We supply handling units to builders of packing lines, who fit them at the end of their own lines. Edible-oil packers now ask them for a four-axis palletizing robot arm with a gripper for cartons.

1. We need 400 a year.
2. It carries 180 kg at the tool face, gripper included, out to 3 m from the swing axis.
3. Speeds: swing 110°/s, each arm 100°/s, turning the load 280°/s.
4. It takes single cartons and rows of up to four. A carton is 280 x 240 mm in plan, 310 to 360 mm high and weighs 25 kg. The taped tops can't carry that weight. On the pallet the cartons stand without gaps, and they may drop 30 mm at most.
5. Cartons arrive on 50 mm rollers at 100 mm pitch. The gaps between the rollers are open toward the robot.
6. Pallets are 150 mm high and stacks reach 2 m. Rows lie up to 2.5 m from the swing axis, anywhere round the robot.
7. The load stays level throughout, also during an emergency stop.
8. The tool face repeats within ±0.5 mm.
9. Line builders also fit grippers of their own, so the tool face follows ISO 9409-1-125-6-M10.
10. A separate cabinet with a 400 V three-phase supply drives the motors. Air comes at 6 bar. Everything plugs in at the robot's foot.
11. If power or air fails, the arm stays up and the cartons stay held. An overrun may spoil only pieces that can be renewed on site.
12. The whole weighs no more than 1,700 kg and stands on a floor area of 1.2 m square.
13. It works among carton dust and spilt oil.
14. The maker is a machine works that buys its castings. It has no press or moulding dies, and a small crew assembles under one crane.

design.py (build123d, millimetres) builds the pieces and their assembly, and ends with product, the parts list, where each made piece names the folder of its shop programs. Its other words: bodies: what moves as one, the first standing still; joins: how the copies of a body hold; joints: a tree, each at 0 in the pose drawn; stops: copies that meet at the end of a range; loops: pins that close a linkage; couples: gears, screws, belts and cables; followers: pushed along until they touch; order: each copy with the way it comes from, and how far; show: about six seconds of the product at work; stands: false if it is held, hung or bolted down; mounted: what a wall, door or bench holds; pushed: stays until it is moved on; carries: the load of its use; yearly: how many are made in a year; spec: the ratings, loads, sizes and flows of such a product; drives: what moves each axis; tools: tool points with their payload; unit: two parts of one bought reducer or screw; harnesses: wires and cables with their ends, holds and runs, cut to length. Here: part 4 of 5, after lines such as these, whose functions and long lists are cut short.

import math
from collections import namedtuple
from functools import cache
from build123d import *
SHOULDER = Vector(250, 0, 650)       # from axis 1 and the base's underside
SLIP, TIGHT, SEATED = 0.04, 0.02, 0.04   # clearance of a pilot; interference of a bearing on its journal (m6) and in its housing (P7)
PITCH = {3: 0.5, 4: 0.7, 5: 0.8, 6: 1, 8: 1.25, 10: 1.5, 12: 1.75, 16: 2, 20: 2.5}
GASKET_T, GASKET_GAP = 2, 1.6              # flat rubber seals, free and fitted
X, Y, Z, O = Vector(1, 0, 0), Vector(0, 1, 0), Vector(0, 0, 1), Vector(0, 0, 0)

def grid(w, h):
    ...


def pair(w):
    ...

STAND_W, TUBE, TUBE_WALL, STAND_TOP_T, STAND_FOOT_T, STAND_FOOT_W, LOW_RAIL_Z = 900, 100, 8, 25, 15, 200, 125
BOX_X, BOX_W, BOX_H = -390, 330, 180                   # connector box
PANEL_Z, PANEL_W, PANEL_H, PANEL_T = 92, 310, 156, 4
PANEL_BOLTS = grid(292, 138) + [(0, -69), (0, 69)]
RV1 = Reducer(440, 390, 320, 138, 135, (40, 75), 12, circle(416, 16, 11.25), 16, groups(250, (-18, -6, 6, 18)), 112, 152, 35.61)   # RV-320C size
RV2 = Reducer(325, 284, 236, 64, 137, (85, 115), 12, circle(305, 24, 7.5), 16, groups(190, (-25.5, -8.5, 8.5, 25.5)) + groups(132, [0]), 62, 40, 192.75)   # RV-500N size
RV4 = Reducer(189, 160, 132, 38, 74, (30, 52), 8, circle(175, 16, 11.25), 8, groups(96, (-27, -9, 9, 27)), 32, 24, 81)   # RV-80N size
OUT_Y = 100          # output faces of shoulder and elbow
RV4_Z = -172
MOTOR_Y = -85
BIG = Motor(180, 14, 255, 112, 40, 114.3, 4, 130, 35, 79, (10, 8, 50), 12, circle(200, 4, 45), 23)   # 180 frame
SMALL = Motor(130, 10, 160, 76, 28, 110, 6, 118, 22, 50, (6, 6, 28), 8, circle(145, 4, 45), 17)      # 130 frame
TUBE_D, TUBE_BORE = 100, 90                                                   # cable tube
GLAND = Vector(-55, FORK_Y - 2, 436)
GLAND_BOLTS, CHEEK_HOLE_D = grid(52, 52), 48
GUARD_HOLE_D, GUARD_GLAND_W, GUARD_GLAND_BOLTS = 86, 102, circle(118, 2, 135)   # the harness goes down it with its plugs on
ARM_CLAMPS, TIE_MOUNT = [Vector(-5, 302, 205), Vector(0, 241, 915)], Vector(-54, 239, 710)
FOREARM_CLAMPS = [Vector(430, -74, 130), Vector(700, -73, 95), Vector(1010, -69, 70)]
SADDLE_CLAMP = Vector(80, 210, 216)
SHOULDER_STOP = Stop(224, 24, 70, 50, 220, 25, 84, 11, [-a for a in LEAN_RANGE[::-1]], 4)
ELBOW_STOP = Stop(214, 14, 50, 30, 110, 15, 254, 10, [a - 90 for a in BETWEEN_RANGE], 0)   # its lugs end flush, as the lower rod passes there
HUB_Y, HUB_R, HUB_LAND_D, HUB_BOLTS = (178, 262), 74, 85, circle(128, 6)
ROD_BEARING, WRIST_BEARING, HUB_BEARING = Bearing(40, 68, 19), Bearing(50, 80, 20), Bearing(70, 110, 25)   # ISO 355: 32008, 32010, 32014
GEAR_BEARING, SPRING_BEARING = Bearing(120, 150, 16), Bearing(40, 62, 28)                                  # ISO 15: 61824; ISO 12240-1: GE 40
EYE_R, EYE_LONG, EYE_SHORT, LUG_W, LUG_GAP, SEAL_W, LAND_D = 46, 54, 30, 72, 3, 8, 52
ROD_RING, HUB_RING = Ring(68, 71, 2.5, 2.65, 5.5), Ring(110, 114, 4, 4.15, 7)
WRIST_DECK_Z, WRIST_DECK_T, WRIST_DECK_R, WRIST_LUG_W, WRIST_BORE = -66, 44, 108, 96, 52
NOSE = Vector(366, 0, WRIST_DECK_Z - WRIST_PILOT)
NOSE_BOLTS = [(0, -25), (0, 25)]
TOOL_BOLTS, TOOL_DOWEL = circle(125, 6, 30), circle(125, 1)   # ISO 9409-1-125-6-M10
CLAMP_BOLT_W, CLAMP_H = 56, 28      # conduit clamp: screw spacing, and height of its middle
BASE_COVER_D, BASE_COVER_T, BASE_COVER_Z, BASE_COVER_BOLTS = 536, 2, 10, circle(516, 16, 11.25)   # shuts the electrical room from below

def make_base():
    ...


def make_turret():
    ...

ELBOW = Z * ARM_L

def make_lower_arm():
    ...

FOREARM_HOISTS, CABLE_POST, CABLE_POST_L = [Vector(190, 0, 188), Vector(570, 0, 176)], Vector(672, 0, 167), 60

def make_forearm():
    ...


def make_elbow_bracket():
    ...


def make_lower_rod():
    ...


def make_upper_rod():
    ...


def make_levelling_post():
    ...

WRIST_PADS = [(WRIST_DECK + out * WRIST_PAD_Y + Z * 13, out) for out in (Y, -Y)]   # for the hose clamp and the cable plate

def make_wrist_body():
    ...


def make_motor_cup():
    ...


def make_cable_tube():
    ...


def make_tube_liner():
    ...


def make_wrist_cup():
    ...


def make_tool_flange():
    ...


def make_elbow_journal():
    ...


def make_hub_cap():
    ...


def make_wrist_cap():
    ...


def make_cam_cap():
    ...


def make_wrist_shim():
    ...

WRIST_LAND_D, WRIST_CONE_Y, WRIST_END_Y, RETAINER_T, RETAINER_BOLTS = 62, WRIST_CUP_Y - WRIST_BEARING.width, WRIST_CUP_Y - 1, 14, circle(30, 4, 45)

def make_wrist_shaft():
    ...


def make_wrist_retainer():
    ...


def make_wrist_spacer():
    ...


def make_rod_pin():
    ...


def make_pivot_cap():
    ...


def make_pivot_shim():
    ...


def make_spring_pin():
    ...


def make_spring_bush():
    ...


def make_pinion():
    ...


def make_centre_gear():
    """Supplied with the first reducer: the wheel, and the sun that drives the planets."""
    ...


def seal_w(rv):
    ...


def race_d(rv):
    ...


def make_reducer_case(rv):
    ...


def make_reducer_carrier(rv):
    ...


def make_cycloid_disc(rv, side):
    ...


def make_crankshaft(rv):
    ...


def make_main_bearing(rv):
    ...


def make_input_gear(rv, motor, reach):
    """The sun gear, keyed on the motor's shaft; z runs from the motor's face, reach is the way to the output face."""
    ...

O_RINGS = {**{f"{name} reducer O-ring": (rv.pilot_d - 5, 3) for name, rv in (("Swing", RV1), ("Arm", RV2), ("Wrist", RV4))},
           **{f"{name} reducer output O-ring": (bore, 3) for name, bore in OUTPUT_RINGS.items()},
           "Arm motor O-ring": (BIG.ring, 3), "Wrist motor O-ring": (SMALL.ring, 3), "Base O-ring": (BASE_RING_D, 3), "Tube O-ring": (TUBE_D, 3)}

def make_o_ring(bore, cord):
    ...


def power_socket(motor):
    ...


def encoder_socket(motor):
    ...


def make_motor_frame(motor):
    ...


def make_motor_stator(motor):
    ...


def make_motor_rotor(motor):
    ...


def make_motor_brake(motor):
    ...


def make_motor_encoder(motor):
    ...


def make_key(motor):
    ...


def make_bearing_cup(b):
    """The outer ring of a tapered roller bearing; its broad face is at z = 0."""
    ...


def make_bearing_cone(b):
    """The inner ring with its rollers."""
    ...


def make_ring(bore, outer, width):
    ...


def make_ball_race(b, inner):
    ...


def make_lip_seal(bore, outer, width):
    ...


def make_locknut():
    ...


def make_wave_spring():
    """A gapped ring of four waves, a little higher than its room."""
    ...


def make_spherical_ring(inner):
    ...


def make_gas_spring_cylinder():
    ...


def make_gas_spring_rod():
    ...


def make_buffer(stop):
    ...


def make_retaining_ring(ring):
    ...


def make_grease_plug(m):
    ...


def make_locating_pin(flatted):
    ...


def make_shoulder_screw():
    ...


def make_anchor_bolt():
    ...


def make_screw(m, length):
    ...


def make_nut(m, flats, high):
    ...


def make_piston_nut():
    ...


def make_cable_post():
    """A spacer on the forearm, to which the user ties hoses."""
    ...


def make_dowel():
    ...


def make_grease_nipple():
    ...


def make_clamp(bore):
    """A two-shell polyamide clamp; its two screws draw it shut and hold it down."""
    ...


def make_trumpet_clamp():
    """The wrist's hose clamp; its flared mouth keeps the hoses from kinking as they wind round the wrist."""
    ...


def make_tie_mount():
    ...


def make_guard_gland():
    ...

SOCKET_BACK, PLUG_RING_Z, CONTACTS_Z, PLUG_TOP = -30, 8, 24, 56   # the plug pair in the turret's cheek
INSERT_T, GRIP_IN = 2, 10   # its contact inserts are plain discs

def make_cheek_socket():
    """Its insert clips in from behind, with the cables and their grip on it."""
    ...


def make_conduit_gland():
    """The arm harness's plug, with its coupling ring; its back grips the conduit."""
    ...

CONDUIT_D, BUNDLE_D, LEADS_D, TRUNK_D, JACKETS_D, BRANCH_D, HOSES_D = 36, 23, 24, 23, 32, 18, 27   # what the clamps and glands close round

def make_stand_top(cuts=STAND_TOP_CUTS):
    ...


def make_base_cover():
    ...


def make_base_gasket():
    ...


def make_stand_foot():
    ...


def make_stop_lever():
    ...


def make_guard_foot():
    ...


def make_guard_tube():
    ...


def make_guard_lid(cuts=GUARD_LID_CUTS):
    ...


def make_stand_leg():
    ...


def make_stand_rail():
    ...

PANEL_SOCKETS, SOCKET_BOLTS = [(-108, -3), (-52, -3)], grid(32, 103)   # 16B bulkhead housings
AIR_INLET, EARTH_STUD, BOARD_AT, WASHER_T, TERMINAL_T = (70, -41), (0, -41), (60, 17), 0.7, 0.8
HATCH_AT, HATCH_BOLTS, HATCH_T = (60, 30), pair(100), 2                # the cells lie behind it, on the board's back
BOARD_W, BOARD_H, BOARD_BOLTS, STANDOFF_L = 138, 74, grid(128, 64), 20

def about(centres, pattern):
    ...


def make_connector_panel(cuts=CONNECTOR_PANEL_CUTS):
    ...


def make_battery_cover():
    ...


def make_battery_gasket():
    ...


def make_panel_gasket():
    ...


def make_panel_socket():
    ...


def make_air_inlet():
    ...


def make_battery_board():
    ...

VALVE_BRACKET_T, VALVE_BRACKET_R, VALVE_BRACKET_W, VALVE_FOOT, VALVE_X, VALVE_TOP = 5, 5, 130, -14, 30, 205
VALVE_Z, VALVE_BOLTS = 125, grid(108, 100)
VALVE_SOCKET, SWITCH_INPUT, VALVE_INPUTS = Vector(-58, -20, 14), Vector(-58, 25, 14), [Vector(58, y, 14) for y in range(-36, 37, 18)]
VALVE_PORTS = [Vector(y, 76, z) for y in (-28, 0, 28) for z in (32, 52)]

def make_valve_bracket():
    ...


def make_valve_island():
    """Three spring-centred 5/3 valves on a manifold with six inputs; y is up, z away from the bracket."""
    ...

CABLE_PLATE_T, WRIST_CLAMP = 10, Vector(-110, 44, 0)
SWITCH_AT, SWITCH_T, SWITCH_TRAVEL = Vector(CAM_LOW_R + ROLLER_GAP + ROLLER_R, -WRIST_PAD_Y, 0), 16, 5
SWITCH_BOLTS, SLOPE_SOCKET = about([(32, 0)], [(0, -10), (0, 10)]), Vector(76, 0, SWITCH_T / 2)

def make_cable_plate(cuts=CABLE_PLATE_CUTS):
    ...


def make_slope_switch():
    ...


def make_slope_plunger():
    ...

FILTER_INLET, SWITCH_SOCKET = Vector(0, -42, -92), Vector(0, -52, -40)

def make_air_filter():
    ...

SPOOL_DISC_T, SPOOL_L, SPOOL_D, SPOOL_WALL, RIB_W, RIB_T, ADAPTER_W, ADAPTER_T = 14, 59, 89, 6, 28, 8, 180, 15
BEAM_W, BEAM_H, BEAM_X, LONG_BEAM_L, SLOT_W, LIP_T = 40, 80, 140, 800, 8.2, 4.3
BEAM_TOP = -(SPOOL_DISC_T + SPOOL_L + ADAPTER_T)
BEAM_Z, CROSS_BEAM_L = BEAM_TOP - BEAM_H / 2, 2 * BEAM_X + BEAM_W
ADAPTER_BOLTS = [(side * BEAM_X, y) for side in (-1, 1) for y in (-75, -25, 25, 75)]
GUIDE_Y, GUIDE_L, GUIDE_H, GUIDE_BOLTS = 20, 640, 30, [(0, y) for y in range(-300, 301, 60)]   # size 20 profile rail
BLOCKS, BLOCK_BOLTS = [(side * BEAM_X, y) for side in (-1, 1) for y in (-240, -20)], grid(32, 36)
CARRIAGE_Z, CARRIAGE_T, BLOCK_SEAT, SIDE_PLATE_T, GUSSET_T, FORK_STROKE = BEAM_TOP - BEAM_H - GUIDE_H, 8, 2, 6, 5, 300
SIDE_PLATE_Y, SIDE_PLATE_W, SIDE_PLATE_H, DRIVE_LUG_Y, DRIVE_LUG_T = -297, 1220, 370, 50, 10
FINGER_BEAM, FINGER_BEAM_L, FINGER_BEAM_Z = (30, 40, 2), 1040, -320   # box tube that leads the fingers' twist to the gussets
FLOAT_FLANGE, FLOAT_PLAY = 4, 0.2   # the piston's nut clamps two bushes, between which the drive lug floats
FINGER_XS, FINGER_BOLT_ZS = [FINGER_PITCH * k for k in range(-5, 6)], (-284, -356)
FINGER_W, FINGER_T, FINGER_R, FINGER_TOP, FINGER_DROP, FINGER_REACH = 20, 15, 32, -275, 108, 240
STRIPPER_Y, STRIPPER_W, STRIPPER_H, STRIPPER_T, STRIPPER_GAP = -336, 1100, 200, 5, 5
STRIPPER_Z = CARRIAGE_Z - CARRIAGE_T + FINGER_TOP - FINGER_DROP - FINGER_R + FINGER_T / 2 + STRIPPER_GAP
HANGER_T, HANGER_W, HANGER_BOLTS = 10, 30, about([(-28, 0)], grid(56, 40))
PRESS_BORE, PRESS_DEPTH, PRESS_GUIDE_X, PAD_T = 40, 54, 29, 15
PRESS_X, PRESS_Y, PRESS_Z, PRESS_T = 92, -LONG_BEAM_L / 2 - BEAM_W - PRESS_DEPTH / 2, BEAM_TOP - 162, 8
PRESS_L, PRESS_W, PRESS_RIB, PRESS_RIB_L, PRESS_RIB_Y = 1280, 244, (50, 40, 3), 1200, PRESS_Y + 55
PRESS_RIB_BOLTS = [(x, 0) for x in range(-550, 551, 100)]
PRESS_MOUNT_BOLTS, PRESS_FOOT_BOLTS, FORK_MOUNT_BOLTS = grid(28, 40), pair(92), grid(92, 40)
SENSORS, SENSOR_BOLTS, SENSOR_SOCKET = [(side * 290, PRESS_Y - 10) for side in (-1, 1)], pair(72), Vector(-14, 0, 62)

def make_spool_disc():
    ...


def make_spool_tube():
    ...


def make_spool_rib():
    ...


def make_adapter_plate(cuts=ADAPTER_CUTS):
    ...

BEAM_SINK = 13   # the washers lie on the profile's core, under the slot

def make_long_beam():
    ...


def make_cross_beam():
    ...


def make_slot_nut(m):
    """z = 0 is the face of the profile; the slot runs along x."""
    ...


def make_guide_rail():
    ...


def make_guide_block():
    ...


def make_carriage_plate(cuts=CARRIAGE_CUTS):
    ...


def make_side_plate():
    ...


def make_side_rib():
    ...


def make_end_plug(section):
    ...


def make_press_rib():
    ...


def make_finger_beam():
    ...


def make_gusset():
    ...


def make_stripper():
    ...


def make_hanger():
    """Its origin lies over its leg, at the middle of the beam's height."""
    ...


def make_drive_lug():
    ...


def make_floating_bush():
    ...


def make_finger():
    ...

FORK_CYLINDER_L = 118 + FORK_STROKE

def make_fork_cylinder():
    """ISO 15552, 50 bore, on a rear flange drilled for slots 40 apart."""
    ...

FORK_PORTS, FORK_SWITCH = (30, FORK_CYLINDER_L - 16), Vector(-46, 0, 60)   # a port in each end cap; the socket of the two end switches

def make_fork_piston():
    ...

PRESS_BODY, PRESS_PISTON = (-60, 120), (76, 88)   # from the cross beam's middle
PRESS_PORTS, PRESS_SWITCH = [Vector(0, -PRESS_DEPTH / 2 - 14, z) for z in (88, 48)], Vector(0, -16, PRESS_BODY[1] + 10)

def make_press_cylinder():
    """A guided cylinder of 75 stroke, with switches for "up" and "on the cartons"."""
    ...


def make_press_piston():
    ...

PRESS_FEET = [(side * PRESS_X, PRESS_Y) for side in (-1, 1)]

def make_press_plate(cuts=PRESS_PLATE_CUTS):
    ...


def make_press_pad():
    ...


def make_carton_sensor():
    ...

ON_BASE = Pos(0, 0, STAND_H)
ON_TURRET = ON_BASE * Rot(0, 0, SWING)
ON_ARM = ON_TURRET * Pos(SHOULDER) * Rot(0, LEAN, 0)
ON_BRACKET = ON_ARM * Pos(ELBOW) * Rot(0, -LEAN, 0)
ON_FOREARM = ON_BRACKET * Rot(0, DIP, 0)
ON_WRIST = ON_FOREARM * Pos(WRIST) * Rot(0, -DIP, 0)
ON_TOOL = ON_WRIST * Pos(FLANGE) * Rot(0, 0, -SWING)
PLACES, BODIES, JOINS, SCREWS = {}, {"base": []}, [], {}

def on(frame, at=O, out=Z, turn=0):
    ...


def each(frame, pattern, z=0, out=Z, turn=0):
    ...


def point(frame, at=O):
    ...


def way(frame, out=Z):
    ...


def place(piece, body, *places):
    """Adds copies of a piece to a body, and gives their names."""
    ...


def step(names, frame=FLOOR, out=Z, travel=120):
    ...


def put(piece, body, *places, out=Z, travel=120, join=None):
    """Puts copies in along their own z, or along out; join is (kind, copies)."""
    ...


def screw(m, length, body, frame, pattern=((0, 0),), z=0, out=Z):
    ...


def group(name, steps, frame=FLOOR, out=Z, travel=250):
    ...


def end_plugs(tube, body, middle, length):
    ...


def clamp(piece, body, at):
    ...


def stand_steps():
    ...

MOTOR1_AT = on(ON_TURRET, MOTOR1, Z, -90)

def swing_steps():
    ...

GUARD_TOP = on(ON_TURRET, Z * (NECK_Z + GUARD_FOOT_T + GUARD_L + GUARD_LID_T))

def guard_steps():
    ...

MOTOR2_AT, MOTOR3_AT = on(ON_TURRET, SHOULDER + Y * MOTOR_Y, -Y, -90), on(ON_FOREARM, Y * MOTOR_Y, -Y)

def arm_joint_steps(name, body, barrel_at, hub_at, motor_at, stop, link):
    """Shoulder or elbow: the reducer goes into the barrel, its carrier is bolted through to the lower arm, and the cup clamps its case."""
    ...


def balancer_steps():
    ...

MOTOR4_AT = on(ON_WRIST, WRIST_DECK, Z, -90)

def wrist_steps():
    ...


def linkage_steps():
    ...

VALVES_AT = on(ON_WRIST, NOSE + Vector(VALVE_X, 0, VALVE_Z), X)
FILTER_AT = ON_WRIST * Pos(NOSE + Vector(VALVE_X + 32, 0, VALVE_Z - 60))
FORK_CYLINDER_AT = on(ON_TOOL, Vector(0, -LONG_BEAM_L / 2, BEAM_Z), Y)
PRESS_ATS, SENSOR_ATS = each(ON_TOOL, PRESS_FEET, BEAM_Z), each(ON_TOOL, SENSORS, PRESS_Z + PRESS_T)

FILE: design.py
def gripper_steps():
    guides = each(ON_TOOL, [(side * BEAM_X, GUIDE_Y) for side in (-1, 1)], BEAM_TOP - BEAM_H, -Z)
    fronts, hoses_at = [on(at, Y * (PRESS_DEPTH / 2), -Y) for at in PRESS_ATS], on(ON_TOOL, Vector(0, PRESS_Y + PRESS_DEPTH / 2, BEAM_Z + 20), -Y)
    frame = [put("Long beam", "tool", *each(ON_TOOL, pair(2 * BEAM_X), BEAM_Z, -Y))]
    nuts = [("Slot nut M8", at) for at in each(ON_TOOL, ADAPTER_BOLTS, BEAM_TOP, Z, 90)] + [("Slot nut M5", at) for guide in guides for at in each(guide, GUIDE_BOLTS[::-1], turn=-90)]
    hanger_y = STRIPPER_Y + HANGER_W / 2
    flanks = [on(ON_TOOL, Vector(side * CROSS_BEAM_L / 2, hanger_y, BEAM_Z), X * side) for side in (-1, 1)]
    hangers = each(ON_TOOL, [(-CROSS_BEAM_L / 2 - HANGER_T, hanger_y), (CROSS_BEAM_L / 2, hanger_y)], BEAM_Z, X)
    nuts += [("Slot nut M8", at) for flank in flanks for at in each(flank, HANGER_BOLTS)]
    frame.append(step([name for piece, at in nuts for name in place(piece, "tool", at)], ON_TOOL, Y, LONG_BEAM_L))
    front = [put("Cross beam", "tool", on(ON_TOOL, Vector(0, -(LONG_BEAM_L + BEAM_W) / 2, BEAM_Z), X, 180)),
             step(place("Slot nut M8", "tool", *each(FORK_CYLINDER_AT, FORK_MOUNT_BOLTS)) + place("Slot nut M6", "tool", *each(hoses_at, pair(CLAMP_BOLT_W)))
                  + place("Slot nut M5", "tool", *(at for face in fronts for at in each(face, PRESS_MOUNT_BOLTS))), ON_TOOL, X, CROSS_BEAM_L)]
    frame += [*group("front beam", front, ON_TOOL, -Y), put("Cross beam", "tool", on(ON_TOOL, Vector(0, (LONG_BEAM_L + BEAM_W) / 2, BEAM_Z), X), out=X)]
    for out in (Y, -Y):
        seats = on(ON_TOOL, Z * BEAM_Z + out * (LONG_BEAM_L / 2 + BEAM_W - BEAM_SINK), out)
        frame += [put("Washer M8", "tool", *each(seats, grid(2 * BEAM_X, 40)), travel=20), screw(8, 50, "tool", seats, grid(2 * BEAM_X, 40), 1.6)]
    for guide, blocks in zip(guides, (BLOCKS[:2], BLOCKS[2:])):
        frame += [put("Guide rail", "tool", guide), screw(5, 20, "tool", guide, GUIDE_BOLTS, 9), put("Guide block", "fork", *each(ON_TOOL, blocks, BEAM_TOP - BEAM_H, -Z), out=Y, travel=550)]
    frame += [step(place("Fork cylinder", "tool", FORK_CYLINDER_AT) + place("Fork piston", "fork", FORK_CYLINDER_AT)),
              {**screw(8, 25, "tool", FORK_CYLINDER_AT, FORK_MOUNT_BOLTS, 14), "travel": FORK_CYLINDER_L + 40}]

    stripper = [put("Stripper", "tool", on(ON_TOOL, Vector(0, STRIPPER_Y, STRIPPER_Z), -Y)), put("Hanger", "tool", *hangers, out=X, join=("weld", "Stripper-1"))]
    frame += [*group("stripper", stripper, out=-Z), *(screw(8, 20, "tool", flank, HANGER_BOLTS, HANGER_T) for flank in flanks)]

    spool = [put("Spool disc", "tool", ON_TOOL), put("Spool tube", "tool", on(ON_TOOL, Z * -SPOOL_DISC_T, -Z), join=("weld", "Spool disc-1")),
             put("Adapter plate", "tool", on(ON_TOOL, Z * BEAM_TOP), out=-Z, join=("weld", "Spool tube-1"))]
    spool += [put("Spool rib", "tool", on(ON_TOOL * Rot(0, 0, 60 * k), Vector(SPOOL_D / 2, RIB_T / 2, BEAM_TOP + ADAPTER_T), -Y), out=X, join=("weld", "Spool disc-1", "Adapter plate-1")) for k in range(6)]

    under = CARRIAGE_Z - CARRIAGE_T
    side_plate = on(ON_TOOL, Vector(0, SIDE_PLATE_Y, under), -Y)
    finger_beam = on(ON_TOOL, Vector(0, SIDE_PLATE_Y - SIDE_PLATE_T - FINGER_BEAM[0] / 2, under + FINGER_BEAM_Z))
    fork = [put("Carriage plate", "fork", on(ON_TOOL, Z * under)), put("Side plate", "fork", side_plate, out=-Y, join=("weld", "Carriage plate-1")),
            put("Gusset", "fork", *each(ON_TOOL, [(x - GUSSET_T / 2, SIDE_PLATE_Y) for x in (-BEAM_X, BEAM_X)], under, X), out=X, travel=320, join=("weld", "Carriage plate-1", "Side plate-1")),
            put("Side rib", "fork", *each(ON_TOOL, [(x - GUSSET_T / 2, SIDE_PLATE_Y) for x, _ in pair(SIDE_PLATE_W - 20)], under, X), out=X, travel=40, join=("weld", "Side plate-1")),
            put("Finger beam", "fork", finger_beam, out=-Y, join=("weld", "Side plate-1")),
            put("Drive lug", "fork", on(ON_TOOL, Vector(0, DRIVE_LUG_Y + DRIVE_LUG_T, CARRIAGE_Z + BLOCK_SEAT), -Y), out=Y, join=("weld", "Carriage plate-1")),
            put("Finger", "fork", *each(ON_TOOL, [(x, SIDE_PLATE_Y + FINGER_T / 2) for x in FINGER_XS], under + FINGER_TOP), out=-Z),
            screw(6, 20, "fork", side_plate, [(x, z) for x in FINGER_XS for z in FINGER_BOLT_ZS], SIDE_PLATE_T), *end_plugs("Finger beam", "fork", finger_beam, FINGER_BEAM_L)]
    front_bush, rear_bush = (on(ON_TOOL, Vector(0, DRIVE_LUG_Y + y, BEAM_Z), out) for y, out in ((-FLOAT_PLAY, Y), (DRIVE_LUG_T + FLOAT_PLAY, -Y)))
    frame += [put("Floating bush", "fork", front_bush, travel=50), {"group": "fork", "steps": fork}, {"put": ["@fork"], "path": [[0, 45, 0], [0, 0, -200]]},
              put("Washer M5", "fork", *each(ON_TOOL, about(BLOCKS, BLOCK_BOLTS), under, -Z), travel=10), screw(5, 14, "fork", ON_TOOL, about(BLOCKS, BLOCK_BOLTS), under - 1, -Z),
              put("Floating bush", "fork", rear_bush, out=-Z, travel=50), put("Piston nut", "fork", on(rear_bush, Z * -FLOAT_FLANGE, -Z), travel=30)]
    for at, face in zip(PRESS_ATS, fronts):
        frame += [step(place("Press cylinder", "tool", at) + place("Press piston", "press", at), face), screw(5, 65, "tool", face, PRESS_MOUNT_BOLTS, PRESS_DEPTH)]
    rib = on(ON_TOOL, Vector(0, PRESS_RIB_Y, PRESS_Z + PRESS_T))
    rib_axis = on(rib, Z * (PRESS_RIB[1] / 2))
    press = [put("Press plate", "press", on(ON_TOOL, Z * PRESS_Z)), put("Press rib", "press", rib_axis), {**screw(6, 10, "press", rib, PRESS_RIB_BOLTS, PRESS_RIB[2]), "travel": 60},
             *end_plugs("Press rib", "press", rib_axis, PRESS_RIB_L)]
    frame += [{"group": "press", "steps": press}, {"put": ["@press"], "path": [[0, 0, -60], [0, -300, 0]]}, screw(5, 16, "press", ON_TOOL, about(PRESS_FEET, PRESS_FOOT_BOLTS), PRESS_Z + PRESS_T + 9),
              put("Press pad", "press", on(ON_TOOL, Z * (PRESS_Z - PAD_T)), out=-Z, travel=20, join=("glue", "Press plate-1")),
              put("Carton sensor", "press", *SENSOR_ATS), screw(5, 12, "press", ON_TOOL, about(SENSORS, SENSOR_BOLTS), PRESS_Z + PRESS_T + 5), *clamp("Hose clamp", "tool", hoses_at)]
    nose = on(ON_WRIST, NOSE)
    return [put("Valve bracket", "wrist", nose, out=X), screw(8, 20, "wrist", nose, NOSE_BOLTS, -VALVE_BRACKET_T, -Z),
            put("Valve island", "wrist", VALVES_AT), screw(5, 10, "wrist", VALVES_AT, VALVE_BOLTS, 5), put("Air filter", "wrist", FILTER_AT, out=-Z),
            put("Dowel", "tool", *each(ON_TOOL, TOOL_DOWEL, 10, -Z), travel=30, join=("press", "Tool flange-1")), *group("spool", spool, out=-Z),
            screw(10, 30, "tool", ON_TOOL, TOOL_BOLTS, -SPOOL_DISC_T, -Z), *group("gripper", frame, out=-Z), screw(8, 25, "tool", ON_TOOL, ADAPTER_BOLTS, BEAM_TOP + ADAPTER_T)]


GLAND_AT = on(ON_TURRET, GLAND, Y)
ARM_CLAMP_ATS = [on(ON_ARM, at, Y) for at in ARM_CLAMPS]
SADDLE_CLAMP_AT = on(ON_BRACKET, SADDLE_CLAMP)
FOREARM_CLAMP_ATS = [on(ON_FOREARM, at, -Y, 90) for at in FOREARM_CLAMPS]
PANEL_AT, SLOPE_SWITCH_AT = on(ON_BASE, Vector(BOX_X - GASKET_GAP, 0, PANEL_Z), -X, 180), on(ON_WRIST, SWITCH_AT, Y)


def dress_steps():
    left, right = (on(ON_WRIST, at, out) for at, out in WRIST_PADS)
    mount, post = on(ON_ARM, TIE_MOUNT, Y, -90), on(ON_FOREARM, CABLE_POST)
    switch = [put("Cable plate", "wrist", right), step(place("Slope switch", "wrist", SLOPE_SWITCH_AT) + place("Slope plunger", "slope plunger", SLOPE_SWITCH_AT), SLOPE_SWITCH_AT),
              screw(4, 25, "wrist", SLOPE_SWITCH_AT, SWITCH_BOLTS, SWITCH_T)]
    steps = [put("Cheek socket", "turret", GLAND_AT), screw(6, 16, "turret", GLAND_AT, GLAND_BOLTS, 6),
             put("Tie mount", "lower arm", mount), screw(6, 16, "lower arm", mount, pair(CLAMP_BOLT_W), 6), put("Cable post", "forearm", post, travel=20), screw(8, 20, "forearm", post, z=CABLE_POST_L),
             *group("slope switch", switch, right), screw(6, 20, "wrist", right, pair(CLAMP_BOLT_W), CABLE_PLATE_T)]
    for piece, body, places in (("Conduit clamp", "lower arm", ARM_CLAMP_ATS), ("Conduit clamp", "bracket", [SADDLE_CLAMP_AT]), ("Conduit clamp", "forearm", FOREARM_CLAMP_ATS[:1]),
                                ("Small clamp", "forearm", FOREARM_CLAMP_ATS[1:]), ("Small clamp", "wrist", [on(right, WRIST_CLAMP + Z * CABLE_PLATE_T, Z, 90)]), ("Trumpet clamp", "wrist", [left])):
        steps += [s for at in places for s in clamp(piece, body, at)]
    over_balancer = [[far * v for v in way(ON_TURRET, out)] for far, out in ((22, Z), (40, -X), (53, Z), (500, Y))]
    steps += [{"put": s["put"], "path": over_balancer} for s in (put("Guard gland", "turret", GUARD_TOP), screw(6, 16, "turret", GUARD_TOP, GUARD_GLAND_BOLTS, 6))]
    steps.append(put("Conduit gland", "turret", GLAND_AT, travel=30))
    posts_at, hatch, seat = about([BOARD_AT], BOARD_BOLTS), on(PANEL_AT, Vector(*HATCH_AT, PANEL_T)), on(ON_BASE, Z * BASE_COVER_Z, -Z)
    panel = [put("Connector panel", "base", PANEL_AT), put("Panel socket", "base", *each(PANEL_AT, PANEL_SOCKETS, PANEL_T)), screw(4, 8, "base", PANEL_AT, about(PANEL_SOCKETS, SOCKET_BOLTS), PANEL_T + 4),
             put("Air inlet", "base", *each(PANEL_AT, [AIR_INLET], PANEL_T)), put("Inlet nut", "base", *each(PANEL_AT, [AIR_INLET], 0, -Z)),
             screw(6, 16, "base", PANEL_AT, [EARTH_STUD], PANEL_T), put("Lock washer", "base", *each(PANEL_AT, [EARTH_STUD], 0, -Z)),
             put("Earth nut", "base", *each(PANEL_AT, [EARTH_STUD], -WASHER_T, -Z)),
             put("Earth nut", "base", *each(PANEL_AT, [EARTH_STUD], -WASHER_T - 5.2 - TERMINAL_T, -Z)),   # goes on after the ring terminal, which it clamps
             put("Standoff", "base", *each(PANEL_AT, posts_at, 0, -Z)), screw(3, 8, "base", PANEL_AT, posts_at, PANEL_T),
             put("Battery board", "base", *each(PANEL_AT, [BOARD_AT], -STANDOFF_L, -Z)), screw(3, 6, "base", PANEL_AT, posts_at, -STANDOFF_L - 1.6, -Z)]
    return steps + [put("Panel gasket", "base", on(PANEL_AT, Z * -GASKET_GAP), travel=30), *group("panel", panel, PANEL_AT), screw(6, 16, "base", PANEL_AT, PANEL_BOLTS, PANEL_T),
                    put("Battery gasket", "base", hatch), put("Battery cover", "base", on(hatch, Z * GASKET_GAP)), screw(4, 8, "base", hatch, HATCH_BOLTS, GASKET_GAP + HATCH_T),
                    *({"put": place(piece, "base", on(seat, Z * z)), "path": [[0, 0, -300], [STAND_W, 0, 0]]} for piece, z in (("Base gasket", 0), ("Base cover", GASKET_GAP))),
                    screw(5, 12, "base", seat, BASE_COVER_BOLTS, GASKET_GAP + BASE_COVER_T)]


ORDER = [*stand_steps(), *swing_steps(), *guard_steps(),
         *arm_joint_steps("shoulder", "turret", ON_TURRET * Pos(SHOULDER), ON_ARM, MOTOR2_AT, SHOULDER_STOP, put("Lower arm", "lower arm", ON_ARM)), *balancer_steps(),
         *arm_joint_steps("elbow", "forearm", ON_FOREARM, ON_ARM * Pos(ELBOW), MOTOR3_AT, ELBOW_STOP, put("Forearm", "forearm", ON_FOREARM)),
         *wrist_steps(), *linkage_steps(), *gripper_steps(), *dress_steps()]

# ================================================================ wiring
# Supplies, all from the control cabinet through the base's panel. Its stop circuit cuts the four servo channels, the brake supply and the valve supply.
#   400 V three-phase, power socket: channels 1 to 3, 17 A (43 A peak), and channel 4, 7 A (18 A peak), each by three leads and an earth
#   24 V brakes, power socket: one switched output a motor, 1 A, by two more leads to the same plug
#   5 V encoders, signal socket: 0.15 A and an RS-485 pair a channel, through the battery board and that motor's encoder cable
#   3.6 V turn counters: two lithium cells on the battery board, 0.1 mA an encoder, on the third pair of that cable
#   24 V sensors, signal socket: 0.2 A and IO-Link to the valve island, which reads the pressure switch, two carton sensors and each cylinder's two switches
#   24 V valves, signal socket: 0.2 A on two more cores of that cable. Without it the valves centre and shut off the air;
#     the cylinders' pilot check valves then halt the fork where it is, and keep the cartons clamped
#   24 V stop circuit, signal socket: two channels of 10 mA, each through one of the slope switch's opening contacts
#   air, 6 bar: inlet, hose, filter, valve island, and two hoses to each cylinder
#   earth: from the power socket to the panel's stud, and to each motor's frame
#   screens: the motor cables' are gripped all round in the guard's gland, the cheek's plug pair and the motors' plugs; the encoder cables' go by their drain wires
#     to the battery board, and from there through its spacers to the panel and on to the signal socket
MOTORS = {1: ("Arm motor", 1, BIG, MOTOR1_AT), 2: ("Arm motor", 2, BIG, MOTOR2_AT), 3: ("Arm motor", 3, BIG, MOTOR3_AT), 4: ("Wrist motor", 1, SMALL, MOTOR4_AT)}
ANGLED_PLUGS = {"m1": way(ON_TURRET, -Z), "e1": way(ON_TURRET, X), "m2": way(ON_TURRET, -X), "e2": way(ON_TURRET, -X), "m4": way(ON_WRIST, -Z), "e4": way(ON_WRIST, -Z)}
GRIPPER_CORES = [("+24V", "brown", 0.2), ("VALVES_24V", "white", 0.2), ("0V", "blue", 0.2), ("IO_LINK", "black", 0.05), ("VALVES_0V", "grey", 0.2)]   # IEC 61131-9, class B
STOP_CORES = [("STOP1_OUT", "brown", 0.01), ("STOP1_IN", "white", 0.01), ("STOP2_OUT", "blue", 0.01), ("STOP2_IN", "black", 0.01)]
COLOURS = ["brown", "white", "green", "yellow", "pink", "grey", "black"]


def encoder_nets(axis):
    return [f"ENC{axis}_5V", "GND", f"ENC{axis}_A", f"ENC{axis}_B", f"BAT{axis}", "GND", "SCREEN"]


def cabinet_nets(axis):
    return encoder_nets(axis)[:4] + ["SCREEN"]


def end(copy, by, frame, at, out, **more):
    return {"on": copy, "by": by, "at": point(frame, at), "out": way(frame, out), **more}


def hold(copy):
    piece, count = copy.rsplit("-", 1)
    at = PLACES[piece][int(count) - 1]
    return {"by": copy, "at": point(at, Z * CLAMP_H), "along": way(at, Y)}


def via(frame, *points):
    return [point(frame, p) for p in points]


def braided(*run):
    return {"via": list(run), "cover": "braid"}


def tied(*run):
    return {"via": list(run), "cover": "ties"}


def sensor_cable(start, finish, *signals):
    cores = [["+24V", "1", "1", "brown", 0.05], ["0V", "3", "3", "blue", 0.05]] + [[net, pin, pin, colour, 0.01] for net, pin, colour in zip(signals, "42", ("black", "white"))]
    return {"kind": f"{len(cores)}x0.25 yellow robot cable", "d": 4.3, "from": start, "to": finish, "cores": cores}


def motor_leads(axis):
    size, amps = (4, 17) if MOTORS[axis][2] is BIG else (1, 7)
    return [(f"U{axis}", size, "brown", amps), (f"V{axis}", size, "black", amps), (f"W{axis}", size, "grey", amps), ("PE", size, "green-yellow", 0),
            (f"BRAKE{axis}", 0.5, "red", 1), ("BRAKE_0V", 0.5, "white", 1)]


def cable(kind, d, cores, start, finish):
    """start and finish are each an end and its first pin."""
    return {"kind": kind, "d": d, "from": start[0], "to": finish[0], "cores": [[net, str(start[1] + k), str(finish[1] + k), colour, amps] for k, (net, colour, amps) in enumerate(cores)]}


def motor_cable(axis):
    leads = motor_leads(axis)
    return f"4x{leads[0][1]}+2x0.5 screened 600 V robot cable", {4: 11.9, 1: 8.8}[leads[0][1]], [(net, f"{colour} {mm2} mm2", amps) for net, mm2, colour, amps in leads]


# Each cable by the plug that it ends in, and the first pin of those that pass the plug pair in the turret's cheek.
CABLES = {**{f"m{axis}": motor_cable(axis) for axis in MOTORS},
          **{f"e{axis}": ("3x2x0.25 screened twisted-pair torsion robot cable with drain wire", 5, [(net, colour, 0.15) for net, colour in zip(encoder_nets(axis), COLOURS)]) for axis in MOTORS},
          "valves": ("5x0.25 torsion robot cable", 4.9, GRIPPER_CORES), "slope": ("4x0.25 torsion robot cable", 4.3, STOP_CORES)}
CHEEK_PINS = {"m3": 1, "m4": 7, "e3": 13, "e4": 20, "valves": 27, "slope": 32}


def motor_ends(*axes):
    ends = {}
    for axis in axes:
        name, count, motor, at = MOTORS[axis]
        ends[f"m{axis}"] = end(f"{name} frame-{count}", f"M{motor.socket}", at, power_socket(motor), X, keyed="power coding")
        ends[f"e{axis}"] = end(f"{name} encoder-{count}", "M17", at, encoder_socket(motor), X, keyed="signal coding")
    return {name: {**plug, "exit": ANGLED_PLUGS[name]} if name in ANGLED_PLUGS else plug for name, plug in ends.items()}


def base_harness():
    """From the panel to motors 1 and 2 and the cheek's socket. It is lowered through guard and tube with its inserts on, and the guard's split gland is closed round it.
    Inside base, tube and guard the motor leads are fine-stranded singles. The trunk twists along 520 mm of the first axis, 350 degrees a metre, where its cables bear 400.
    From the guard's gland on they are the cores of screened cables. The loops in the base let the panel come 150 mm off."""
    ends = {name: end("Connector panel-1", "heavy-duty", PANEL_AT, (*at, -6), -Z, drawn=f"Panel socket-{k}", amps=amps, mm2=mm2, keyed="coding pins")
            for k, ((name, amps, mm2), at) in enumerate(zip((("power", 40, 6), ("signal", 10, 2.5)), PANEL_SOCKETS), 1)}
    ends.update({"inlet": end("Air inlet-1", "fitting", PANEL_AT, (*AIR_INLET, PANEL_T - 20), -Z), **motor_ends(1, 2),
                 "earth": end("Earth nut-1", "ring M6", PANEL_AT, (*EARTH_STUD, -WASHER_T - 5.2), -X, row=way(PANEL_AT, -Z)), "board": {"board": "Battery board-1", "ref": "J5"},
                 "cheek": end("Turret-1", "heavy-duty", GLAND_AT, Z * (CONTACTS_Z - INSERT_T), -Z, drawn="Cheek socket-1", amps=25, mm2=4, mates="Arm.cheek", fitted_in_place=True),
                 "jackets": {"body": "turret", "by": "strip", "at": point(GUARD_TOP, Z * -6), "along": way(GUARD_TOP)}})
    far = lambda name: ("cheek", CHEEK_PINS[name]) if name in CHEEK_PINS else (name, 1)
    cables = [{"kind": "black PU hose", "d": 8, "from": "inlet", "to": "cheek"}, *(cable(*CABLES[name], ("signal", pin), far(name)) for name, pin in (("valves", 21), ("slope", 26)))]
    wires = [["PE", "power.25", "earth.1", "4 mm2 green-yellow"]]
    for axis in MOTORS:
        ends[f"j{axis}"] = {"board": "Battery board-1", "ref": f"J{axis}", "keyed": "numbered sleeve"}
        first = 6 * axis - 5
        wires += [[net, f"power.{first + k}", f"jackets.{first + k}", f"{mm2} mm2 flex PTFE 600 V {colour}", load] for k, (net, mm2, colour, load) in enumerate(motor_leads(axis))]
        cables += [cable(*CABLES[name], start, far(name)) for name, start in ((f"m{axis}", ("jackets", first)), (f"e{axis}", (f"j{axis}", 1)))]
        wires += [[net, f"signal.{5 * axis - 4 + k}", f"board.{5 * axis - 4 + k}", f"AWG24 {COLOURS[k]}", 0.15] for k, net in enumerate(cabinet_nets(axis))]
    holds = {"trunk": hold("Trunk clamp-1"), "pedestal": hold("Cable clamp-1"), "deck": hold("Lead clamp-1"), "socket": {"by": "Cheek socket-1", "at": point(GLAND_AT, Z * (SOCKET_BACK + GRIP_IN)), "along": way(GLAND_AT)},
             "guard": {"by": "Guard gland-1", "at": point(GUARD_TOP, Z * 16), "along": way(GUARD_TOP), "after": "Guard gland-1"}}
    runs = [braided("power", 390, *via(ON_BASE, (-300, 100, 120), (-290, 20, 125), (-280, -30, 70)), "trunk"), ["signal", 385, *via(ON_BASE, (-290, 90, 70), (-240, 100, 45)), "trunk"],
            ["inlet", 380, *via(ON_BASE, (-290, -110, 45), (-235, -100, 42)), "trunk"], ["power", 125, "earth"], {"via": ["signal", 150, "board"], "cover": "twisted"},
            *([f"j{axis}", 370, *via(ON_BASE, (-260, -100, 110)), "trunk"] for axis in MOTORS),
            braided("trunk", 722, *via(ON_BASE, (-45, 0, 34), (12, 0, 95), (0, 0, 400)), "jackets"), ["jackets", 22, "guard"],
            tied("guard", 390, *via(ON_TURRET, (-30, 55, 705)), "pedestal", 238, "socket"), ["socket", 42, "cheek"],
            tied("guard", 475, *via(ON_TURRET, (28, -56, 690), (70, -112, 560)), "deck"),
            ["deck", 360, *via(ON_TURRET, (65, -285, 430), (-30, -315, 480)), "m1"], ["deck", 440, *via(ON_TURRET, (85, -260, 480), (50, -280, 660)), "e1"],
            ["deck", 215, "m2"], ["deck", 295, "e2"]]
    return {"name": "Base", "after": "Cheek socket-1", "ends": ends, "holds": holds, "runs": runs, "wires": wires, "cables": cables}


def arm_harness():
    """From the cheek's plug to the wrist. It is drawn into its conduit and terminated on the bench, and is laid whole into open clamps; it passes no hole."""
    ends = {"cheek": end("Cheek socket-1", "heavy-duty", GLAND_AT, Z * (CONTACTS_Z + INSERT_T), Z, drawn="Conduit gland-1", amps=25, mm2=4, mates="Base.cheek"), **motor_ends(3, 4),
            "filter": end("Air filter-1", "fitting", FILTER_AT, FILTER_INLET, -Y), "valves": end("Valve island-1", "M12 5", VALVES_AT, VALVE_SOCKET, -X, exit=way(ON_WRIST, -X)),
            "slope": end("Slope switch-1", "M12 4", SLOPE_SWITCH_AT, SLOPE_SOCKET, X, keyed="numbered sleeve")}
    cables = [{"kind": "black PU hose", "d": 8, "from": "cheek", "to": "filter"}, *(cable(*CABLES[name], ("cheek", pin), (name, 1)) for name, pin in CHEEK_PINS.items())]
    holds = {"gland": {"by": "Conduit gland-1", "at": point(GLAND_AT, Z * (PLUG_TOP - GRIP_IN)), "along": way(GLAND_AT)},
             "arm foot": hold("Conduit clamp-1"), "arm head": hold("Conduit clamp-2"), "saddle": hold("Conduit clamp-3"), "forearm": hold("Conduit clamp-4"),
             "forearm middle": hold("Small clamp-1"), "forearm tip": hold("Small clamp-2"), "wrist": hold("Small clamp-3")}
    runs = [["cheek", 20, "gland"],
            {"via": ["gland", 825, *via(ON_TURRET, (0, 420, 410), (115, 420, 360), (235, 400, 410), (270, 365, 620)), "arm foot", 716, *via(ON_ARM, (5, 310, 420)), "arm head",
                     765, *via(ON_BRACKET, (-85, 315, -215), (-75, 395, -90), (-15, 390, 60), (55, 320, 190)), "saddle",
                     975, *via(ON_BRACKET, (90, 70, 280), (160, -70, 250), (270, -130, 70)), "forearm"], "cover": "light grey conduit 27"},
            ["forearm", 540, *via(ON_FOREARM, (510, -180, 80), (400, -270, 15)), "m3"], ["forearm", 590, *via(ON_FOREARM, (505, -195, 90), (400, -310, 20)), "e3"],
            braided("forearm", 274, "forearm middle", 312, "forearm tip", 510, *via(ON_WRIST, (-50, -150, 130), (20, -170, 20)), "wrist"),
            ["wrist", 205, "m4"], ["wrist", 175, "e4"], ["wrist", 278, "valves"], ["wrist", 362, "filter"], ["wrist", 135, "slope"]]
    return {"name": "Arm", "after": "Conduit gland-1", "ends": ends, "holds": holds, "runs": runs, "cables": cables}


def gripper_harness():
    ports = [end("Fork cylinder-1", "fitting", FORK_CYLINDER_AT, (46, 0, z), X, exit=way(ON_TOOL, leaves)) for z, leaves in zip(FORK_PORTS, (Z, -Y))]
    ports += [end(f"Press cylinder-{k}", "fitting", at, port, -Y) for k, at in enumerate(PRESS_ATS, 1) for port in PRESS_PORTS]
    tails = [[175], [560, *via(ON_TOOL, (30, -420, BEAM_TOP + 50), (55, -300, BEAM_TOP - 10))], *[[200]] * 4]
    ends, cables = {}, []
    runs = [tied("top", 1400, *via(ON_TOOL, (175, -150, 47), (280, -360, -28), (305, -540, -178), (185, -610, -308), (30, -570, -258)), "front")]
    for k, (outlet, port) in enumerate(zip(VALVE_PORTS, ports), 1):
        ends.update({f"valve{k}": end("Valve island-1", "fitting", VALVES_AT, outlet, Y), f"port{k}": port})
        cables.append({"kind": "yellow PU hose", "d": 8, "from": f"valve{k}", "to": f"port{k}"})
        runs += [[f"valve{k}", round(400 + outlet.Z - 0.6 * outlet.X), *via(ON_WRIST, (385, 50, 215), (265, 130, 90)), "top"], ["front", *tails[k - 1], f"port{k}"]]
    # copy, its place, socket, way out, free length and way, signals
    sensors = [*((f"Carton sensor-{k}", at, SENSOR_SOCKET, Z, [600, *via(PRESS_ATS[k - 1], (0, 16, PRESS_BODY[1] + 45))], [f"CARTON{k}"]) for k, at in enumerate(SENSOR_ATS, 1)),
               *((f"Press cylinder-{k}", at, PRESS_SWITCH, Z, [235], [f"PRESS{k}_DOWN", f"PRESS{k}_UP"]) for k, at in enumerate(PRESS_ATS, 1)),
               ("Fork cylinder-1", FORK_CYLINDER_AT, FORK_SWITCH, -X, [245], ["FORK_IN", "FORK_OUT"])]
    for k, (socket, (copy, frame, at, out, tail, signals)) in enumerate(zip(VALVE_INPUTS, sensors), 1):
        ends[f"input{k}"] = end("Valve island-1", "M8 4", VALVES_AT, socket, X, keyed="numbered sleeve")
        ends[f"sensor{k}"] = end(copy, "M8 4", frame, at, out, keyed="numbered sleeve")
        cables.append(sensor_cable(f"input{k}", f"sensor{k}", *signals))
        runs += [[f"input{k}", round(250 + 0.4 * socket.Y), "top"], ["front", *tail, f"sensor{k}"]]
    return {"name": "Gripper", "ends": ends, "holds": {"top": hold("Trumpet clamp-1"), "front": hold("Hose clamp-1")}, "runs": runs, "cables": cables}


def switch_harness():
    ends = {"input": end("Valve island-1", "M8 4", VALVES_AT, SWITCH_INPUT, -X, keyed="numbered sleeve"), "switch": end("Air filter-1", "M8 4", FILTER_AT, SWITCH_SOCKET, -Y, keyed="numbered sleeve")}
    return {"name": "Pressure switch", "ends": ends, "runs": [["input", 170, "switch"]], "cables": [sensor_cable("input", "switch", "AIR_OK")]}


HARNESSES = [base_harness(), arm_harness(), gripper_harness(), switch_harness()]


def copies(name, piece):
    return [at * piece for at in PLACES[name]]


if __name__ == "__main__":
    assembly = Compound(children=[
        *copies("Stand top", make_stand_top()),  # Stand top
        *copies("Stand leg", make_stand_leg()),  # Stand leg
        *copies("Stand rail", make_stand_rail()),  # Stand rail
        *copies("Stand foot", make_stand_foot()),  # Stand foot
        *copies("Round locating pin", make_locating_pin(False)),  # Round locating pin
        *copies("Flatted locating pin", make_locating_pin(True)),  # Flatted locating pin
        *copies("Anchor bolt", make_anchor_bolt()),  # Anchor bolt
        *copies("Base", make_base()),  # Base
        *copies("Base O-ring", make_o_ring(*O_RINGS["Base O-ring"])),  # Base O-ring
        *copies("Tube O-ring", make_o_ring(*O_RINGS["Tube O-ring"])),  # Tube O-ring
        *copies("Cable tube", make_cable_tube()),  # Cable tube
        *copies("Tube liner", make_tube_liner()),  # Tube liner
        *copies("Trunk clamp", make_clamp(TRUNK_D)),  # Trunk clamp
        *copies("Stop lever", make_stop_lever()),  # Stop lever
        *copies("Lever pin", make_shoulder_screw()),  # Lever pin
        *copies("Swing reducer case", make_reducer_case(RV1)),  # Swing reducer case
        *copies("Swing reducer carrier", make_reducer_carrier(RV1)),  # Swing reducer carrier
        *copies("Swing reducer main bearing", make_main_bearing(RV1)),  # Swing reducer main bearing
        *copies("Swing reducer seal", make_lip_seal(RV1.carrier_d, race_d(RV1), seal_w(RV1))),  # Swing reducer seal
        *copies("Swing reducer front disc", make_cycloid_disc(RV1, -1)),  # Swing reducer front disc
        *copies("Swing reducer rear disc", make_cycloid_disc(RV1, 1)),  # Swing reducer rear disc
        *copies("Swing reducer crankshaft", make_crankshaft(RV1)),  # Swing reducer crankshaft
        *copies("Swing reducer O-ring", make_o_ring(*O_RINGS["Swing reducer O-ring"])),  # Swing reducer O-ring
        *copies("Gear bearing outer", make_ball_race(GEAR_BEARING, False)),  # Gear bearing outer
        *copies("Gear bearing inner", make_ball_race(GEAR_BEARING, True)),  # Gear bearing inner
        *copies("Centre gear", make_centre_gear()),  # Centre gear
        *copies("Turret", make_turret()),  # Turret
        *copies("Tube seal", make_lip_seal(TUBE_D - SLIP, 120, 12)),  # Tube seal
        *copies("Wave spring", make_wave_spring()),  # Wave spring
        *copies("Grease nipple", make_grease_nipple()),  # Grease nipple
        *copies("Vent plug", make_grease_plug(8)),  # Vent plug
        *copies("Outlet plug", make_grease_plug(14)),  # Outlet plug
        *copies("Arm motor O-ring", make_o_ring(*O_RINGS["Arm motor O-ring"])),  # Arm motor O-ring
        *copies("Arm motor frame", make_motor_frame(BIG)),  # Arm motor frame
        *copies("Arm motor stator", make_motor_stator(BIG)),  # Arm motor stator
        *copies("Arm motor brake", make_motor_brake(BIG)),  # Arm motor brake
        *copies("Arm motor encoder", make_motor_encoder(BIG)),  # Arm motor encoder
        *copies("Arm motor rotor", make_motor_rotor(BIG)),  # Arm motor rotor
        *copies("Arm motor key", make_key(BIG)),  # Arm motor key
        *copies("Pinion", make_pinion()),  # Pinion
        *copies("Cable clamp", make_clamp(BUNDLE_D)),  # Cable clamp
        *copies("Lead clamp", make_clamp(LEADS_D)),  # Lead clamp
        *copies("Guard foot", make_guard_foot()),  # Guard foot
        *copies("Guard tube", make_guard_tube()),  # Guard tube
        *copies("Guard lid", make_guard_lid()),  # Guard lid
        *copies("Guard gland", make_guard_gland()),  # Guard gland
        *copies("Lower arm", make_lower_arm()),  # Lower arm
        *copies("Arm reducer case", make_reducer_case(RV2)),  # Arm reducer case
        *copies("Arm reducer carrier", make_reducer_carrier(RV2)),  # Arm reducer carrier
        *copies("Arm reducer main bearing", make_main_bearing(RV2)),  # Arm reducer main bearing
        *copies("Arm reducer seal", make_lip_seal(RV2.carrier_d, race_d(RV2), seal_w(RV2))),  # Arm reducer seal
        *copies("Arm reducer front disc", make_cycloid_disc(RV2, -1)),  # Arm reducer front disc
        *copies("Arm reducer rear disc", make_cycloid_disc(RV2, 1)),  # Arm reducer rear disc
        *copies("Arm reducer crankshaft", make_crankshaft(RV2)),  # Arm reducer crankshaft
        *copies("Arm reducer O-ring", make_o_ring(*O_RINGS["Arm reducer O-ring"])),  # Arm reducer O-ring
        *copies("Arm reducer output O-ring", make_o_ring(*O_RINGS["Arm reducer output O-ring"])),  # Arm reducer output O-ring
        *copies("Shoulder buffer", make_buffer(SHOULDER_STOP)),  # Shoulder buffer
        *copies("Elbow buffer", make_buffer(ELBOW_STOP)),  # Elbow buffer
        *copies("Motor cup", make_motor_cup()),  # Motor cup
        *copies("Arm input gear", make_input_gear(RV2, BIG, OUT_Y - MOTOR_Y)),  # Arm input gear
        *copies("Gas spring cylinder", make_gas_spring_cylinder()),  # Gas spring cylinder
        *copies("Gas spring rod", make_gas_spring_rod()),  # Gas spring rod
        *copies("Spring bearing outer", make_spherical_ring(False)),  # Spring bearing outer
        *copies("Spring bearing inner", make_spherical_ring(True)),  # Spring bearing inner
        *copies("Spring bush", make_spring_bush()),  # Spring bush
        *copies("Rear spring pin", make_spring_pin()),  # Rear spring pin
        *copies("Front spring pin", make_spring_pin()),  # Front spring pin
        *copies("Dowel", make_dowel()),  # Dowel
        *copies("Levelling post", make_levelling_post()),  # Levelling post
        *copies("Forearm", make_forearm()),  # Forearm
        *copies("Wrist reducer case", make_reducer_case(RV4)),  # Wrist reducer case
        *copies("Wrist reducer carrier", make_reducer_carrier(RV4)),  # Wrist reducer carrier
        *copies("Wrist reducer main bearing", make_main_bearing(RV4)),  # Wrist reducer main bearing
        *copies("Wrist reducer seal", make_lip_seal(RV4.carrier_d, race_d(RV4), seal_w(RV4))),  # Wrist reducer seal

        *copies("Wrist reducer front disc", make_cycloid_disc(RV4, -1)),  # Wrist reducer front disc
        *copies("Wrist reducer rear disc", make_cycloid_disc(RV4, 1)),  # Wrist reducer rear disc
        *copies("Wrist reducer crankshaft", make_crankshaft(RV4)),  # Wrist reducer crankshaft
        *copies("Wrist reducer O-ring", make_o_ring(*O_RINGS["Wrist reducer O-ring"])),  # Wrist reducer O-ring
        *copies("Wrist reducer output O-ring", make_o_ring(*O_RINGS["Wrist reducer output O-ring"])),  # Wrist reducer output O-ring
        *copies("Tool flange", make_tool_flange()),  # Tool flange
        *copies("Wrist cup", make_wrist_cup()),  # Wrist cup
        *copies("Wrist motor O-ring", make_o_ring(*O_RINGS["Wrist motor O-ring"])),  # Wrist motor O-ring
        *copies("Wrist motor frame", make_motor_frame(SMALL)),  # Wrist motor frame
        *copies("Wrist motor stator", make_motor_stator(SMALL)),  # Wrist motor stator
        *copies("Wrist motor brake", make_motor_brake(SMALL)),  # Wrist motor brake
        *copies("Wrist motor encoder", make_motor_encoder(SMALL)),  # Wrist motor encoder
        *copies("Wrist motor rotor", make_motor_rotor(SMALL)),  # Wrist motor rotor
        *copies("Wrist motor key", make_key(SMALL)),  # Wrist motor key
        *copies("Wrist input gear", make_input_gear(RV4, SMALL, WRIST_DECK_Z - RV4_Z)),  # Wrist input gear
        *copies("Wrist body", make_wrist_body()),  # Wrist body
        *copies("Wrist shaft", make_wrist_shaft()),  # Wrist shaft
        *copies("Wrist spacer", make_wrist_spacer()),  # Wrist spacer
        *copies("Wrist seal", make_lip_seal(WRIST_LAND_D, WRIST_BEARING.outer, SEAL_W)),  # Wrist seal
        *copies("Wrist bearing cup", make_bearing_cup(WRIST_BEARING)),  # Wrist bearing cup
        *copies("Wrist bearing cone", make_bearing_cone(WRIST_BEARING)),  # Wrist bearing cone
        *copies("Wrist retainer", make_wrist_retainer()),  # Wrist retainer
        *copies("Wrist shim", make_wrist_shim()),  # Wrist shim
        *copies("Wrist cap", make_wrist_cap()),  # Wrist cap
        *copies("Cam cap", make_cam_cap()),  # Cam cap
        *copies("Elbow journal", make_elbow_journal()),  # Elbow journal
        *copies("Lower rod", make_lower_rod()),  # Lower rod
        *copies("Rod retaining ring", make_retaining_ring(ROD_RING)),  # Rod retaining ring
        *copies("Rod bearing cup", make_bearing_cup(ROD_BEARING)),  # Rod bearing cup
        *copies("Rod bearing cone", make_bearing_cone(ROD_BEARING)),  # Rod bearing cone
        *copies("Rod seal", make_lip_seal(LAND_D, ROD_BEARING.outer, SEAL_W)),  # Rod seal
        *copies("Rod pin", make_rod_pin()),  # Rod pin
        *copies("Pivot shim", make_pivot_shim()),  # Pivot shim
        *copies("Pivot cap", make_pivot_cap()),  # Pivot cap
        *copies("Upper rod", make_upper_rod()),  # Upper rod
        *copies("Elbow bracket", make_elbow_bracket()),  # Elbow bracket
        *copies("Hub retaining ring", make_retaining_ring(HUB_RING)),  # Hub retaining ring
        *copies("Hub bearing cup", make_bearing_cup(HUB_BEARING)),  # Hub bearing cup
        *copies("Hub bearing cone", make_bearing_cone(HUB_BEARING)),  # Hub bearing cone
        *copies("Hub seal", make_lip_seal(HUB_LAND_D, HUB_BEARING.outer, 10)),  # Hub seal
        *copies("Locknut", make_locknut()),  # Locknut
        *copies("Hub cap", make_hub_cap()),  # Hub cap
        *copies("Long beam", make_long_beam()),  # Long beam
        *copies("Slot nut M8", make_slot_nut(8)),  # Slot nut M8
        *copies("Slot nut M5", make_slot_nut(5)),  # Slot nut M5
        *copies("Cross beam", make_cross_beam()),  # Cross beam
        *copies("Slot nut M6", make_slot_nut(6)),  # Slot nut M6
        *copies("Washer M8", make_ring(8.4, 16, 1.6)),  # Washer M8
        *copies("Guide rail", make_guide_rail()),  # Guide rail
        *copies("Guide block", make_guide_block()),  # Guide block
        *copies("Fork cylinder", make_fork_cylinder()),  # Fork cylinder
        *copies("Fork piston", make_fork_piston()),  # Fork piston
        *copies("Stripper", make_stripper()),  # Stripper
        *copies("Hanger", make_hanger()),  # Hanger
        *copies("Spool disc", make_spool_disc()),  # Spool disc
        *copies("Spool tube", make_spool_tube()),  # Spool tube
        *copies("Adapter plate", make_adapter_plate()),  # Adapter plate
        *copies("Spool rib", make_spool_rib()),  # Spool rib
        *copies("Carriage plate", make_carriage_plate()),  # Carriage plate
        *copies("Side plate", make_side_plate()),  # Side plate
        *copies("Gusset", make_gusset()),  # Gusset
        *copies("Side rib", make_side_rib()),  # Side rib
        *copies("Finger beam", make_finger_beam()),  # Finger beam
        *copies("Finger beam plug", make_end_plug(FINGER_BEAM)),  # Finger beam plug
        *copies("Drive lug", make_drive_lug()),  # Drive lug
        *copies("Floating bush", make_floating_bush()),  # Floating bush
        *copies("Finger", make_finger()),  # Finger
        *copies("Washer M5", make_ring(5.3, 10, 1)),  # Washer M5
        *copies("Piston nut", make_piston_nut()),  # Piston nut
        *copies("Press cylinder", make_press_cylinder()),  # Press cylinder
        *copies("Press piston", make_press_piston()),  # Press piston
        *copies("Press plate", make_press_plate()),  # Press plate
        *copies("Press rib", make_press_rib()),  # Press rib
        *copies("Press rib plug", make_end_plug(PRESS_RIB)),  # Press rib plug
        *copies("Press pad", make_press_pad()),  # Press pad
        *copies("Carton sensor", make_carton_sensor()),  # Carton sensor
        *copies("Hose clamp", make_clamp(HOSES_D)),  # Hose clamp
        *copies("Valve bracket", make_valve_bracket()),  # Valve bracket
        *copies("Valve island", make_valve_island()),  # Valve island
        *copies("Air filter", make_air_filter()),  # Air filter
        *copies("Cheek socket", make_cheek_socket()),  # Cheek socket
        *copies("Conduit gland", make_conduit_gland()),  # Conduit gland
        *copies("Tie mount", make_tie_mount()),  # Tie mount
        *copies("Cable post", make_cable_post()),  # Cable post
        *copies("Cable plate", make_cable_plate()),  # Cable plate
        *copies("Slope switch", make_slope_switch()),  # Slope switch
        *copies("Slope plunger", make_slope_plunger()),  # Slope plunger
        *copies("Conduit clamp", make_clamp(CONDUIT_D)),  # Conduit clamp
        *copies("Small clamp", make_clamp(BRANCH_D)),  # Small clamp
        *copies("Trumpet clamp", make_trumpet_clamp()),  # Trumpet clamp
        *copies("Connector panel", make_connector_panel()),  # Connector panel
        *copies("Panel socket", make_panel_socket()),  # Panel socket
        *copies("Air inlet", make_air_inlet()),  # Air inlet
        *copies("Inlet nut", make_nut(16, 24, 8)),  # Inlet nut
        *copies("Lock washer", make_ring(6.4, 11, WASHER_T)),  # Lock washer
        *copies("Earth nut", make_nut(6, 10, 5.2)),  # Earth nut
        *copies("Standoff", make_nut(3, 5.5, STANDOFF_L)),  # Standoff
        *copies("Battery board", make_battery_board()),  # Battery board
        *copies("Battery cover", make_battery_cover()),  # Battery cover
        *copies("Battery gasket", make_battery_gasket()),  # Battery gasket
        *copies("Panel gasket", make_panel_gasket()),  # Panel gasket
        *copies("Base gasket", make_base_gasket()),  # Base gasket
        *copies("Base cover", make_base_cover()),  # Base cover
        *copies("Screw M3x6", make_screw(3, 6)),  # Screw M3x6
        *copies("Screw M3x8", make_screw(3, 8)),  # Screw M3x8
        *copies("Screw M4x8", make_screw(4, 8)),  # Screw M4x8
        *copies("Screw M4x25", make_screw(4, 25)),  # Screw M4x25
        *copies("Screw M5x10", make_screw(5, 10)),  # Screw M5x10
        *copies("Screw M5x12", make_screw(5, 12)),  # Screw M5x12
        *copies("Screw M5x14", make_screw(5, 14)),  # Screw M5x14
        *copies("Screw M5x16", make_screw(5, 16)),  # Screw M5x16
        *copies("Screw M5x20", make_screw(5, 20)),  # Screw M5x20
        *copies("Screw M5x65", make_screw(5, 65)),  # Screw M5x65
        *copies("Screw M6x10", make_screw(6, 10)),  # Screw M6x10
        *copies("Screw M6x12", make_screw(6, 12)),  # Screw M6x12
        *copies("Screw M6x16", make_screw(6, 16)),  # Screw M6x16
        *copies("Screw M6x20", make_screw(6, 20)),  # Screw M6x20
        *copies("Screw M6x50", make_screw(6, 50)),  # Screw M6x50
        *copies("Screw M8x20", make_screw(8, 20)),  # Screw M8x20
        *copies("Screw M8x25", make_screw(8, 25)),  # Screw M8x25
        *copies("Screw M8x35", make_screw(8, 35)),  # Screw M8x35
        *copies("Screw M8x40", make_screw(8, 40)),  # Screw M8x40
        *copies("Screw M8x50", make_screw(8, 50)),  # Screw M8x50
        *copies("Screw M8x75", make_screw(8, 75)),  # Screw M8x75
        *copies("Screw M8x100", make_screw(8, 100)),  # Screw M8x100
        *copies("Screw M10x25", make_screw(10, 25)),  # Screw M10x25
        *copies("Screw M10x30", make_screw(10, 30)),  # Screw M10x30
        *copies("Screw M12x35", make_screw(12, 35)),  # Screw M12x35
        *copies("Screw M12x40", make_screw(12, 40)),  # Screw M12x40
        *copies("Screw M12x50", make_screw(12, 50)),  # Screw M12x50
        *copies("Screw M12x55", make_screw(12, 55)),  # Screw M12x55
        *copies("Screw M12x110", make_screw(12, 110)),  # Screw M12x110
        *copies("Screw M16x55", make_screw(16, 55)),  # Screw M16x55
        *copies("Screw M16x140", make_screw(16, 140)),  # Screw M16x140
        *copies("Screw M20x50", make_screw(20, 50)),  # Screw M20x50
    ])

# ================================================================ the product
ORANGE, BLACK, GREY = "#ee9414 paint", "#17191d paint", "#a9bcc2 paint"
MADE = {
    ("ductile iron", ORANGE): ["Turret", "Lower arm", "Forearm", "Elbow bracket", "Lower rod", "Upper rod", "Levelling post", "Elbow journal"],
    ("aluminium A356", ORANGE): ["Wrist body"],   # the foundry treats it to T6
    ("cast iron", ORANGE): ["Base", "Motor cup"],
    ("steel C45", ORANGE): ["Pivot cap", "Wrist cap", "Cam cap"],
    ("aluminium 6061-T6", ORANGE): ["Hub cap", "Wrist cup"],
    ("alloy steel 42CrMo4", "steel"): ["Rod pin", "Wrist shaft", "Spring bush"],
    ("alloy steel 42CrMo4", "blackened steel"): ["Front spring pin"],
    ("alloy steel 42CrMo4", ORANGE): ["Rear spring pin"],
    ("steel C45", "blackened steel"): ["Tool flange", "Cable tube", "Wrist spacer", "Wrist retainer", "Floating bush"],
    ("case-hardening steel 16MnCr5", "steel"): ["Pinion"],
    ("mild steel S235", BLACK): ["Stand top", "Stand leg", "Stand rail", "Stand foot", "Battery cover", "Base cover"],
    ("mild steel S235", "#77787a paint"): ["Guard foot", "Guard tube", "Guard lid"],
    ("structural steel S355", "blackened steel"): ["Stop lever"],
    ("mild steel S235", ORANGE): ["Connector panel", "Valve bracket", "Cable plate"],
    ("mild steel S235", GREY): ["Spool disc", "Spool tube", "Spool rib", "Adapter plate", "Carriage plate", "Gusset", "Side rib", "Finger beam", "Drive lug"],
    ("structural steel S355", GREY): ["Side plate"],
    ("structural steel S355", "zinc steel"): ["Finger"],
    ("aluminium 6063-T6", "aluminium"): ["Long beam", "Cross beam", "Press rib"],
    ("aluminium 5052-H32", "aluminium"): ["Press plate", "Stripper", "Hanger"],
    ("stainless steel 304", "stainless steel"): ["Pivot shim", "Wrist shim"],
    ("acetal (POM)", "white plastic"): ["Tube liner"],
    ("foam", "#c98078 rubber"): ["Press pad"],
    ("rubber NBR", "black rubber"): ["Base gasket", "Panel gasket", "Battery gasket"],
    ("FR4", "green plastic"): ["Battery board"]}


def bought(name, grams, finish="steel", material="steel", taps=None):
    return {"bought": name, "grams": grams, "finish": finish, "material": material, **({"threads": taps} if taps else {})}


def thread(male, d, z0, z1, pitch=None):
    return [{"male": male, "d": d, "pitch": pitch or PITCH[d], "from": [0, 0, z0], "to": [0, 0, z1]}]
